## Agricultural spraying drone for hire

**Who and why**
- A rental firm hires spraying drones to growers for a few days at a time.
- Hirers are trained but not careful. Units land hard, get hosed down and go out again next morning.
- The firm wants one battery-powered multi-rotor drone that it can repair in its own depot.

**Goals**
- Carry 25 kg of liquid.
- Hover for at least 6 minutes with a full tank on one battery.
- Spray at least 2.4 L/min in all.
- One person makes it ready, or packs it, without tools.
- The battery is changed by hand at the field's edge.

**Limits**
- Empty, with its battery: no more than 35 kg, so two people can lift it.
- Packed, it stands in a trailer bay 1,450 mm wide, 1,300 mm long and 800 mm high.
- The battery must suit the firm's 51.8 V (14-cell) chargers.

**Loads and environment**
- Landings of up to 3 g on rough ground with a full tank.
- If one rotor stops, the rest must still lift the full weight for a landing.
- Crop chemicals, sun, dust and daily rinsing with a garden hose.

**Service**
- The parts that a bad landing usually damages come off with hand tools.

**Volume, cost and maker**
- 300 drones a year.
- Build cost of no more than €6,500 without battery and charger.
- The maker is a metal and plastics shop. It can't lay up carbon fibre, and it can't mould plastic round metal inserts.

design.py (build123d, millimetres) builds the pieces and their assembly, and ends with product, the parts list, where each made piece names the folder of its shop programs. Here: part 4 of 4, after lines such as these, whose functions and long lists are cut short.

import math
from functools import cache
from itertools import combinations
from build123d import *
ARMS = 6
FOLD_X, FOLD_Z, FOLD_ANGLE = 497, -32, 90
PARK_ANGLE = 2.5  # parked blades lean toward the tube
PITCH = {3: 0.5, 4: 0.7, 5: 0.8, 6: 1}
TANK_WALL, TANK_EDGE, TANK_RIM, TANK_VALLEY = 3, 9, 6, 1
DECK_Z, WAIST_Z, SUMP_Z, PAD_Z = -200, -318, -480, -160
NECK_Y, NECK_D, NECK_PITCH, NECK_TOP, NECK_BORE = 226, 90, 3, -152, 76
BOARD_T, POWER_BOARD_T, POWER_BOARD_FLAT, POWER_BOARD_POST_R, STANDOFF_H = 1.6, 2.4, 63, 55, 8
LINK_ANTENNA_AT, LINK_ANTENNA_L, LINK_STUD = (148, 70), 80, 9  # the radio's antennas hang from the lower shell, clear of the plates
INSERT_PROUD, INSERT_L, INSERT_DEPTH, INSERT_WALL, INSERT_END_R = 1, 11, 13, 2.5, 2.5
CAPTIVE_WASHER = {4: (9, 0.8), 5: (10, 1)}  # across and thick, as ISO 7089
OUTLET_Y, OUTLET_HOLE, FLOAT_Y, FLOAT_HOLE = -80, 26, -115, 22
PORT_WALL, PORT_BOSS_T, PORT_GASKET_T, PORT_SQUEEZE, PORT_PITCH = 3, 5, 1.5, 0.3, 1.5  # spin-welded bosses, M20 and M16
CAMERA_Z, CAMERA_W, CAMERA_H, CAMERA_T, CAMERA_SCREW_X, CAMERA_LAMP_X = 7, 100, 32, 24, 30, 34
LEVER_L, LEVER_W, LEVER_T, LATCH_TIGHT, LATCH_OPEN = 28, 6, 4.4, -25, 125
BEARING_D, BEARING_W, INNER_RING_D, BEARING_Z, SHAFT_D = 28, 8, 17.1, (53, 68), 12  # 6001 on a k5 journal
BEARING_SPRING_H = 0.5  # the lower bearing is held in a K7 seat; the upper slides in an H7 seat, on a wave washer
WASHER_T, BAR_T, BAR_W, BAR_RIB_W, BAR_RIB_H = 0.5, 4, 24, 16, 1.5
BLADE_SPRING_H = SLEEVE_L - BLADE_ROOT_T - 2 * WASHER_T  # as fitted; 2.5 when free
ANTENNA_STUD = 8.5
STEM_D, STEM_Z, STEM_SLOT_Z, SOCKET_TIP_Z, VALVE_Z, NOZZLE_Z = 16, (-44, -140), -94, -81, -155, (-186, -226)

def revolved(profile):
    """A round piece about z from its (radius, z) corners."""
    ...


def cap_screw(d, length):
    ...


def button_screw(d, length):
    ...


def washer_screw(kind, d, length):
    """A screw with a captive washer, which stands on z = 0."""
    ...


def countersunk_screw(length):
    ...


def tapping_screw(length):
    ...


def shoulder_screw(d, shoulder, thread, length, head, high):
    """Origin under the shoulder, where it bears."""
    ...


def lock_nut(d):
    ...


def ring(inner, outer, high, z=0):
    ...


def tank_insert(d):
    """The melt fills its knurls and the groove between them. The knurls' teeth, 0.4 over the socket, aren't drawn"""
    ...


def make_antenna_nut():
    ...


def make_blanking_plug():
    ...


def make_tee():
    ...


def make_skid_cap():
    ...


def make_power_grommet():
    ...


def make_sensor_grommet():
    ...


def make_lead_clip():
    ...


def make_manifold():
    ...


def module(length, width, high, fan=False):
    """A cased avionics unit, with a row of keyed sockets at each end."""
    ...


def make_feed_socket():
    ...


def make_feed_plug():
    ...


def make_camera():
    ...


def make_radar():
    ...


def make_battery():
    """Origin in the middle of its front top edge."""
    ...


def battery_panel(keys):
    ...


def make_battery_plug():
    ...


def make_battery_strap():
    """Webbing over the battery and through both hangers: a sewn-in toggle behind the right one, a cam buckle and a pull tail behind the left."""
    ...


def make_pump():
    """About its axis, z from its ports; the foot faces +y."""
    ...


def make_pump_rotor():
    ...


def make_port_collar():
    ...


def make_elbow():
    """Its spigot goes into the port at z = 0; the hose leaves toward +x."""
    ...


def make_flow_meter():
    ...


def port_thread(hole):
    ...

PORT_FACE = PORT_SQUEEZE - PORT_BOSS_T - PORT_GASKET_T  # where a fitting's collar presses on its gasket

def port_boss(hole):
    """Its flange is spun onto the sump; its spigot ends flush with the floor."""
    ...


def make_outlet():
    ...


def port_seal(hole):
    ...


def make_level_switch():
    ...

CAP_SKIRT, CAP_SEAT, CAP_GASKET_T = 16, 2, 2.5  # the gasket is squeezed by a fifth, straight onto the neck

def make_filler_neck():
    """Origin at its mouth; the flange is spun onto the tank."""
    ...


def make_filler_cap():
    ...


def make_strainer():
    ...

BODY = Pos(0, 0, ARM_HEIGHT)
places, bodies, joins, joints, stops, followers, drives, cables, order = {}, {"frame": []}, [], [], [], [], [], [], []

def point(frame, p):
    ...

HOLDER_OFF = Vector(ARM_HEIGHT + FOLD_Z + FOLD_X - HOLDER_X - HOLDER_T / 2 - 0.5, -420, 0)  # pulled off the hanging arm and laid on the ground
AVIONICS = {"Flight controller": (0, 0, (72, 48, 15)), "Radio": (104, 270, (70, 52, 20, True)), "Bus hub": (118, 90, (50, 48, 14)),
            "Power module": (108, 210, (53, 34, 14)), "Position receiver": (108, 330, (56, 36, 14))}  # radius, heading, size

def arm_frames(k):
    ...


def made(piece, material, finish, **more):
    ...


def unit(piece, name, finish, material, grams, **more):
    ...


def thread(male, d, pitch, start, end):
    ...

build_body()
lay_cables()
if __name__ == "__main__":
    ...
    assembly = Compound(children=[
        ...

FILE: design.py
        *[at * make_antenna_nut() for at in places["Antenna nut"]],  # Antenna nut
        *[at * make_blanking_plug() for at in places["Blanking plug"]],  # Blanking plug
        *[at * make_tee() for at in places["Tee"]],  # Tee
        *[at * make_skid_cap() for at in places["Skid cap"]],  # Skid cap
        *[at * make_power_grommet() for at in places["Power grommet"]],  # Power grommet
        *[at * make_sensor_grommet() for at in places["Sensor grommet"]],  # Sensor grommet
        *[at * make_lead_clip() for at in places["Lead clip"]],  # Lead clip
        *[at * make_manifold() for at in places["Manifold"]],  # Manifold
        *[at * make_camera() for at in places["Camera"]],  # Camera
        *[at * make_radar() for at in places["Radar"]],  # Radar
        *[at * make_battery() for at in places["Battery"]],  # Battery
        *[at * make_battery_plug() for at in places["Battery plug"]],  # Battery plug
        *[at * make_battery_strap() for at in places["Battery strap"]],  # Battery strap
        *[at * make_pump() for at in places["Pump"]],  # Pump
        *[at * make_pump_rotor() for at in places["Pump rotor"]],  # Pump rotor
        *[at * make_port_collar() for at in places["Port collar"]],  # Port collar
        *[at * make_elbow() for at in places["Elbow"]],  # Elbow
        *[at * make_flow_meter() for at in places["Flow meter"]],  # Flow meter
        *[at * make_outlet() for at in places["Outlet"]],  # Outlet
        *[at * make_level_switch() for at in places["Level switch"]],  # Level switch
        *[at * make_filler_neck() for at in places["Filler neck"]],  # Filler neck
        *[at * make_filler_cap() for at in places["Filler cap"]],  # Filler cap
        *[at * make_strainer() for at in places["Strainer"]],  # Strainer
        *[at * ring(INNER_RING_D + 0.1, BEARING_D, BEARING_W) for at in places["Bearing outer ring"]],  # Bearing outer ring
        *[at * ring(SHAFT_D, INNER_RING_D, BEARING_W) for at in places["Bearing inner ring"]],  # Bearing inner ring
        *[at * shoulder_screw(8, 8, 6, 9, 13, 3) for at in places["Latch screw"]],  # Latch screw
        *[at * ring(12.5, 19, BLADE_SPRING_H) for at in places["Blade spring"]],  # Blade spring
        *[at * ring(21, 27, BEARING_SPRING_H) for at in places["Bearing spring"]],  # Bearing spring
        *[at * ring(3, 4, 3, -3) for at in places["Canopy insert"]],  # Canopy insert
        *[at * ring(12.4, 24, WASHER_T) for at in places["Blade washer"]],  # Blade washer
        *[at * tank_insert(5) for at in places["Hanger insert"]],  # Hanger insert
        *[at * tank_insert(4) for at in places["Tank insert"]],  # Tank insert
        *[at * port_boss(OUTLET_HOLE) for at in places["Outlet boss"]],  # Outlet boss
        *[at * port_boss(FLOAT_HOLE) for at in places["Level switch boss"]],  # Level switch boss
        *[at * make_feed_socket() for at in places["Feed socket"]],  # Feed socket
        *[at * make_feed_plug() for at in places["Feed plug"]],  # Feed plug
        *[at * revolved([(0, 0), (10.5, 0), (10.5, 2), (6, 3), (0, 3)]) for at in places["Headlamp"]],  # Headlamp
        *[at * battery_panel(True) for at in places["Battery keypad"]],  # Battery keypad
        *[at * battery_panel(False) for at in places["Battery service panel"]],  # Battery service panel
        *[at * port_seal(OUTLET_HOLE) for at in places["Outlet seal"]],  # Outlet seal
        *[at * port_seal(FLOAT_HOLE) for at in places["Level switch seal"]],  # Level switch seal
        *[at * ring(NECK_BORE, NECK_D - 0.4, CAP_GASKET_T) for at in places["Cap gasket"]],  # Cap gasket
        *[at * module(*AVIONICS["Flight controller"][2]) for at in places["Flight controller"]],  # Flight controller
        *[at * module(*AVIONICS["Radio"][2]) for at in places["Radio"]],  # Radio
        *[at * module(*AVIONICS["Bus hub"][2]) for at in places["Bus hub"]],  # Bus hub
        *[at * module(*AVIONICS["Power module"][2]) for at in places["Power module"]],  # Power module
        *[at * module(*AVIONICS["Position receiver"][2]) for at in places["Position receiver"]],  # Position receiver
        *[at * cap_screw(4, 10) for at in places["Plate screw"]],  # Plate screw
        *[at * countersunk_screw(16) for at in places["Socket screw"]],  # Socket screw
        *[at * button_screw(4, 6) for at in places["Shell screw"]],  # Shell screw
        *[at * cap_screw(5, 45) for at in places["Leg bolt"]],  # Leg bolt
        *[at * lock_nut(5) for at in places["Leg nut"]],  # Leg nut
        *[at * button_screw(4, 40) for at in places["Tee bolt"]],  # Tee bolt
        *[at * lock_nut(4) for at in places["Lock nut"]],  # Lock nut
        *[at * washer_screw(cap_screw, 5, 12) for at in places["Hanger screw"]],  # Hanger screw
        *[at * cap_screw(5, 12) for at in places["Brace screw"]],  # Brace screw
        *[at * washer_screw(button_screw, 4, 12) for at in places["Tank screw"]],  # Tank screw
        *[at * cap_screw(4, 55) for at in places["Cross bolt"]],  # Cross bolt
        *[at * cap_screw(3, 16) for at in places["Hinge clamp screw"]],  # Hinge clamp screw
        *[at * cap_screw(3, 16) for at in places["Antenna clamp screw"]],  # Antenna clamp screw
        *[at * cap_screw(4, 16) for at in places["Mount clamp screw"]],  # Mount clamp screw
        *[at * cap_screw(4, 30) for at in places["Motor screw"]],  # Motor screw
        *[at * button_screw(3, 8) for at in places["Lid screw"]],  # Lid screw
        *[at * button_screw(3, 6) for at in places["Board screw"]],  # Board screw
        *[at * cap_screw(4, 10) for at in places["Hub screw"]],  # Hub screw
        *[at * button_screw(5, 10) for at in places["Retainer screw"]],  # Retainer screw
        *[at * cap_screw(3, 16) for at in places["Nozzle screw"]],  # Nozzle screw
        *[at * button_screw(3, 6) for at in places["Locating screw"]],  # Locating screw
        *[at * button_screw(3, 8) for at in places["Camera screw"]],  # Camera screw
        *[at * button_screw(3, 8) for at in places["Canopy screw"]],  # Canopy screw
        *[at * tapping_screw(9.5) for at in places["Manifold screw"]],  # Manifold screw
        *[at * ring(3, 4.2, STANDOFF_H) for at in places["Standoff"]],  # Standoff
        *[at * button_screw(6, 16) for at in places["Blade bolt"]],  # Blade bolt
        *[at * ring(8.4, 16, 0.5) for at in places["Latch spring"]],  # Latch spring
    ])

    ALLOY, BLACK, DARK, RED, CARBON = "aluminium 6061-T6", "#333436 anodised aluminium", "#2f3032 plastic", "#7a1c1e plastic", "#2c2c2b plastic"
    BATTERY = "hard-cased smart lithium battery 51.8 V 22 Ah, 25 C peak, with protection board and thermistor"
    PUMP = "diaphragm pump with brushless motor and controller 44 to 61 V 60 W 5 L/min 3.5 bar IP67, with speed pulse input"
    MOTOR = "frameless outrunner motor 9616, 36 slots 42 poles, 100 rpm/V, 52 V 42 A, with plug pins"
    NOZZLE = "clamp-on spray nozzle with anti-drip valve, shield and 110-02 flat fan tip"
    CAMERA = "sealed camera 720p with two LED lamps 12 V 8 W"
    BUFFER = "polyurethane buffer 30 x 14, 90 Shore A, on a nylon core with stem"
    PLUNGER = "smooth-body stainless ball plunger 4 x 9, 12 to 22 N"
    port_threads = lambda male, hole: [thread(male, port_thread(hole), PORT_PITCH, (0, 0, TANK_WALL), (0, 0, PORT_FACE if male else -PORT_BOSS_T))]
    washer_threads = lambda d, length: [thread(True, d, PITCH[d], (0, 0, 0), (0, 0, CAPTIVE_WASHER[d][1] - length))]
    every = lambda text, value: {text.format(k + 1): value for k in range(ARMS)}
    product = {
        "name": "Six-rotor crop spraying drone",
        "yearly": 300,
        "pieces": {
            **made("Canopy", "ASA", RED), **made("Lower shell", "ASA", RED), **made("Chevron trim", "resin", "#2a2b2d paint"),
            **made("Stub", "aluminium A356", "#2c2c2b paint"), **made("Collar", "rubber EPDM", "black rubber"),
            **made("Tank", "HDPE", "#f2f2f0 plastic"),
            **made("Tank hanger", "aluminium 5052-H32", BLACK), **made("Tank brace", "aluminium 5052-H32", BLACK),
            **{k: v for piece in ("Top plate", "Bottom plate", "Right leg socket", "Left leg socket", "Right leg", "Left leg", "Skid", "Fixed hinge", "Outer hinge",
                                  "Latch cam", "Antenna clamp", "Motor mount", "Controller lid", "Motor base", "Bell", "Hub", "Hub bar", "Nozzle socket") for k, v in made(piece, ALLOY, BLACK).items()},
            **made("Hinge pin", "stainless steel 420", "stainless steel"), **made("Motor shaft", "stainless steel 420", "stainless steel"),
            **made("Bearing spacer", "stainless steel 303", "stainless steel"), **made("Shaft retainer", "stainless steel 303", "stainless steel"),
            **made("Blade sleeve", "stainless steel 303", "stainless steel"),
            **made("Yoke", "mild steel S235", "#333436 paint"),
            **made("Anticlockwise blade", "PPS-GF40", "#38383a plastic"), **made("Clockwise blade", "PPS-GF40", "#38383a plastic"),
            **made("Blade holder", "foam", DARK), **made("Side seal", "foam", DARK), **made("End seal", "foam", DARK),
            **made("Green lamp cover", "PC", "#3f8a43 plastic", folder="lamp_cover"), **made("Red lamp cover", "PC", "#c8201c plastic", folder="lamp_cover"),
            **made("Power board", "FR4", "black plastic"), **made("Controller board", "FR4", "green plastic"), **made("Lamp board", "FR4", "white plastic"),
            **{piece: {"bought": name, "finish": "stainless steel"} for piece, name in {
                "Plate screw": "ISO4762 M4x10", "Socket screw": "ISO10642 M4x16", "Shell screw": "ISO7380 M4x6", "Leg bolt": "ISO4762 M5x45",
                "Leg nut": "ISO7040 M5", "Tee bolt": "ISO7380 M4x40", "Lock nut": "ISO10511 M4", "Brace screw": "ISO4762 M5x12",
                "Cross bolt": "ISO4762 M4x55", "Hinge clamp screw": "ISO4762 M3x16", "Antenna clamp screw": "ISO4762 M3x16",
                "Mount clamp screw": "ISO4762 M4x16", "Motor screw": "ISO4762 M4x30", "Lid screw": "ISO7380 M3x8", "Board screw": "ISO7380 M3x6",
                "Hub screw": "ISO4762 M4x10", "Retainer screw": "ISO7380 M5x10", "Nozzle screw": "ISO4762 M3x16", "Locating screw": "ISO7380 M3x6",
                "Camera screw": "ISO7380 M3x8", "Canopy screw": "ISO7380 M3x8", "Manifold screw": "TAPPING 2.9x9.5", "Standoff": "STANDOFF M3x8",
                "Blade bolt": "ISO7380 M6x16", "Antenna nut": "ISO4032 M6", "Latch spring": "DIN137 M8", "Pin clip": "DIN6799 5",
            }.items()},
            "Canopy insert": {"bought": "INSERT M3x3", "finish": "brass"},
            **unit("Blade washer", "nylon shim washer 12.4 x 24 x 0.5", "black plastic", "PA6", 0.2),
            **unit("Blade spring", "wave spring 12.5 x 19, free height 2.5, 60 N at 1", "stainless steel", "stainless spring steel 301", 0.5),
            **unit("Bearing spring", "bearing preload wave washer 21 x 27, free height 2, 60 N at 0.5", "stainless steel", "stainless spring steel 301", 0.5),
            **unit("Blade buffer", BUFFER, "black rubber", "TPU", 4), **unit("Buffer core", BUFFER, "black plastic", "PA6", 8),
            **unit("Battery buffer", "rubber stem buffer 20 x 23", "black rubber", "rubber CR", 9),
            **unit("Heel pad", "self-adhesive polyurethane pad 12 x 16 x 5, 90 Shore A", "black rubber", "TPU", 1.2),
            **unit("Stop pin", "grooved pin ISO 8740 2.5 x 8", "stainless steel", "stainless steel 303", 0.3),
            **unit("Latch plunger", PLUNGER, "stainless steel", "stainless steel 303", 0.6), **unit("Plunger ball", PLUNGER, "stainless steel", "stainless steel 420", 0.1),
            "Bearing outer ring": {"bought": "BEARING 6001"}, "Bearing inner ring": {"bought": "BEARING 6001"},
            **unit("Latch screw", "low-head shoulder screw 8 x 8, M6", "stainless steel", "stainless steel 304", 8, threads=[thread(True, 6, 1, (0, 0, 0), (0, 0, -9))]),
            **unit("Hanger screw", "socket cap screw M5x12 with captive washer, A2-70", "stainless steel", "stainless steel 304", 4, threads=washer_threads(5, 12)),
            **unit("Tank screw", "socket button head screw M4x12 with captive washer, A2-70", "stainless steel", "stainless steel 304", 2, threads=washer_threads(4, 12)),
            **unit("Hinge bush", "flanged plain bush 6 x 8 x 8, bronze-backed with PTFE lining", "bronze", "phosphor bronze", 1.8),
            **unit("Hanger insert", "knurled heat-set insert M5, 10 x 11", "stainless steel", "stainless steel 304", 5, threads=[thread(False, 5, 0.8, (0, 0, INSERT_PROUD), (0, 0, INSERT_PROUD - INSERT_L))]),
            **unit("Tank insert", "knurled heat-set insert M4, 9 x 11", "stainless steel", "stainless steel 304", 4.5, threads=[thread(False, 4, 0.7, (0, 0, INSERT_PROUD), (0, 0, INSERT_PROUD - INSERT_L))]),
            **unit("Arm tube", "roll-wrapped carbon fibre tube 40 x 37, ends ground to h8, cut and drilled", CARBON, "carbon fibre", 155),
            **unit("Nozzle stem", "roll-wrapped carbon fibre tube 16 x 13, cut and slotted", CARBON, "carbon fibre", 10),
            **unit("Stator", MOTOR, "copper", "electrical steel M270-35A", 500), **unit("Magnet ring", MOTOR, "nickel", "neodymium magnet", 72),
            **unit("Thermal pad", "thermal pad 1 mm, 3 W/mK, adhesive on both faces", "grey rubber", "silicone", 6),
            **unit("Phase grommet", "cable grommet 6 x 3", "black rubber", "silicone", 0.1), **unit("Phase socket", "gilt board socket for 3.6 mm plug pins, 100 A peak", "brass", "brass C360", 1.4),
            **unit("Lead clamp", "split three-hole cable clamp plug 37 mm", "black rubber", "rubber EPDM", 6), **unit("Stub plug", "split three-hole cable clamp plug 34 mm", "black rubber", "rubber EPDM", 5),
            **unit("Hose clip", "hose clip for 40 mm tube and 8 mm hose", DARK, "PA6", 2), **unit("Reducer", "push-in reducer 8 to 6 mm", DARK, "acetal (POM)", 6),
            **unit("Nozzle body", NOZZLE, DARK, "PA6-GF30", 45), **unit("Nozzle cap", NOZZLE, "#d81e18 plastic", "acetal (POM)", 14),
            **unit("Antenna", "helical GNSS antenna 3.3 V with M6 stud", DARK, "PC", 22, threads=[thread(True, 6, 1, (0, 0, 0), (0, 0, -ANTENNA_STUD))]),
            **unit("Link antenna", "sleeve dipole antenna 2.4 GHz with M6 stud", DARK, "PC", 10, threads=[thread(True, 6, 1, (0, 0, 0), (0, 0, LINK_STUD))]),
            **unit("Blanking plug", "blanking plug 5 mm", "black rubber", "rubber EPDM", 0.1),
            **unit("Tee", "landing gear tee 25 x 25", DARK, "PA6-GF30", 34), **unit("Skid cap", "rubber ferrule 25 mm", "black rubber", "rubber EPDM", 10),
            **unit("Power grommet", "split two-hole cable grommet 32 mm", "black rubber", "rubber EPDM", 11), **unit("Sensor grommet", "split five-hole cable grommet 32 mm", "black rubber", "rubber EPDM", 12),
            **unit("Lead clip", "five-way screw-mount cable clip", DARK, "PA6", 2), **unit("Manifold", "five-way push-in manifold 8 mm", DARK, "acetal (POM)", 18),
            **unit("Feed socket", "XT90PW right-angle board socket 90 A peak", "yellow plastic", "PA6", 8), **unit("Feed plug", "XT90 cable plug 90 A peak", "yellow plastic", "PA6", 8),
            **unit("Flight controller", "flight controller with gyroscopes, accelerometers and barometer 5 V 5 W", "dark grey paint", ALLOY, 90),
            **unit("Radio", "radio and video link with fan 12 V 8 W", DARK, ALLOY, 80), **unit("Bus hub", "CAN bus hub 12 V", DARK, "ABS", 50),
            **unit("Power module", "power module 22 to 60 V in, 12 V 5 A and 5 V 3 A out", DARK, ALLOY, 45), **unit("Position receiver", "dual-antenna RTK receiver 5 V 2 W", DARK, ALLOY, 45),
            **unit("Camera", CAMERA, "#333436 plastic", "PC", 90, threads=[thread(False, 3, 0.5, (s * CAMERA_SCREW_X, 0, 0), (s * CAMERA_SCREW_X, 0, 8)) for s in (1, -1)]),
            **unit("Headlamp", CAMERA, "#c9c9b8 plastic", "PC", 2), **unit("Radar", "obstacle radar 12 V 3 W IP67", "#232325 plastic", "PC", 95),
            **unit("Battery", BATTERY, "#e2e2e4 plastic", "PC-ABS V0", 7400), **unit("Battery keypad", BATTERY, "#48494b plastic", "PC", 5), **unit("Battery service panel", BATTERY, "#48494b plastic", "PC", 5),
            **unit("Battery plug", "anti-spark battery plug 300 A, 500 A peak", DARK, "PA6", 80), **unit("Battery strap", "polyester webbing strap 25 mm with cam buckle and toggle, 2 kN", "black fabric", "fabric", 35),
            **unit("Pump", PUMP, "#262628 plastic", "PA6-GF30", 310, threads=[thread(True, 17, 1.5, (s * 46, 0, 0), (s * 31, 0, 0)) for s in (1, -1)]), **unit("Pump rotor", PUMP, "steel", "steel C45", 70),
            **unit("Port collar", PUMP, "#e8b820 plastic", "acetal (POM)", 5, threads=[thread(False, 17, 1.5, (0, 0, 0), (0, 0, 15))]),
            **unit("Elbow", "push-in stem elbow for pump ports", "#262628 plastic", "acetal (POM)", 14), **unit("Flow meter", "angle-body turbine flow meter 5 V 0.3 to 6 L/min", DARK, "acetal (POM)", 30),
            **unit("Outlet", "tank outlet elbow M20 x 1.5 with 50 mesh filter", DARK, "PP", 22, threads=port_threads(True, OUTLET_HOLE)),
            **unit("Level switch", "float level switch M16 x 1.5, 5 V", "white plastic", "PP", 12, threads=port_threads(True, FLOAT_HOLE)),
            **unit("Outlet boss", "spin-weld boss M20 x 1.5", "white plastic", "HDPE", 4, threads=port_threads(False, OUTLET_HOLE)),
            **unit("Level switch boss", "spin-weld boss M16 x 1.5", "white plastic", "HDPE", 3, threads=port_threads(False, FLOAT_HOLE)),
            **unit("Outlet seal", "flat gasket 20 x 29 x 1.5", "black rubber", "rubber FKM", 1), **unit("Level switch seal", "flat gasket 16 x 25 x 1.5", "black rubber", "rubber FKM", 0.8),
            **unit("Filler neck", "spin-weld tank neck 90 x 3", "white plastic", "HDPE", 45, threads=[thread(True, NECK_D, NECK_PITCH, (0, 0, 0), (0, 0, -CAP_SKIRT - 4))]),
            **unit("Filler cap", "vented tank cap 90 x 3 with gasket", "#e8c420 plastic", "PP", 45, threads=[thread(False, NECK_D, NECK_PITCH, (0, 0, 0), (0, 0, -CAP_SKIRT))]),
            **unit("Cap gasket", "vented tank cap 90 x 3 with gasket", "black rubber", "rubber EPDM", 4), **unit("Strainer", "filler strainer basket 75 mm", "white plastic", "PP", 20),
        },
        "bodies": bodies,
        "joins": joins,
        "joints": joints,
        "stops": stops,
        "followers": followers,
        "drives": drives,
        "balances": True,
        "tools": [{"on": "Tank-1", "at": point(BODY, (0, 0, WAIST_Z)), "payload_kg": 25}],
        "carries": [{"on": ["Tank-1"], "newtons": 250}],
        # Battery rail, 51.8 V: the pack's plug (300 A, 500 A peak; the only hard isolator) and two 25 mm2 leads feed the power board.
        # It carries 160 A in hover with a full tank, and 420 A for seconds at full thrust; the pack gives 550 A before its protection opens.
        #   Each rotor: an 80 A fuse, an XT90 socket, two 10 AWG leads and its controller board; 27 A in the feed in hover, 70 A for seconds. A short in one arm blows that arm's fuse.
        #     The stator's three pins plug into sockets on that board: 42 A rated and 90 A peak, which the controller holds by its shunts. It also turns down by its thermistor.
        #   Pump: XT30 outlet of the power board, fused at 5 A, and a two-core lead, 2 A. Power module: a second such outlet, 2 A.
        # 12 V 5 A and 5 V 3 A: from the power module through the flight controller and the bus hub.
        #   The pump's speed pulse: a lead of its own from the bus hub. Without that pulse the pump stands still.
        #   Radar, flow meter and level switch: one multi-core lead each to the bus hub. Camera and headlamps: a lead to the radio.
        #   Antennas: coaxial leads through the side stubs to the position receiver, and from the two link antennas under the body to the radio.
        # 12 V 0.3 A on each controller board: its gate drivers and, by a two-core lead, the tip lamp.
        # Each controller has a three-core signal lead to the flight controller. There are no brakes or encoders: the rotors are commutated from back-EMF,
        # and stop on disarming or on loss of that signal.
        # The small leads end in keyed plugs on the bought units, which aren't drawn
        "cables": cables,
        "order": order,
        "show": [{"move": {**every("holder {}", HOLDER_OFF.length), **every("latch {}", LATCH_OPEN)}, "seconds": 0.8},
                 {"move": every("fold {}", FOLD_ANGLE), "seconds": 1.5},
                 {"move": every("latch {}", 0), "seconds": 0.5},
                 {"move": {**every("blade {}a", 90 + PARK_ANGLE), **every("blade {}b", 90 + PARK_ANGLE)}, "seconds": 1},
                 {"light": True, "seconds": 0.3},
                 {"move": {**every("rotor {}", 1800), "pump": 1800}, "seconds": 2.7, "steady": True}],
        # Four tips give 2.7 L/min at 2.2 bar.
        "spec": {"grams": 35000, "volts": 51.8, "watts": 8300,
                 "flows": [{"of": "water", "bar": 3.5, "in": point(BODY, (0, OUTLET_Y, SUMP_Z + 19)), "bore": 1,
                            "out": point(arm_frames(0)[2], (0, 0, NOZZLE_Z[0] - 20))}]},
    }
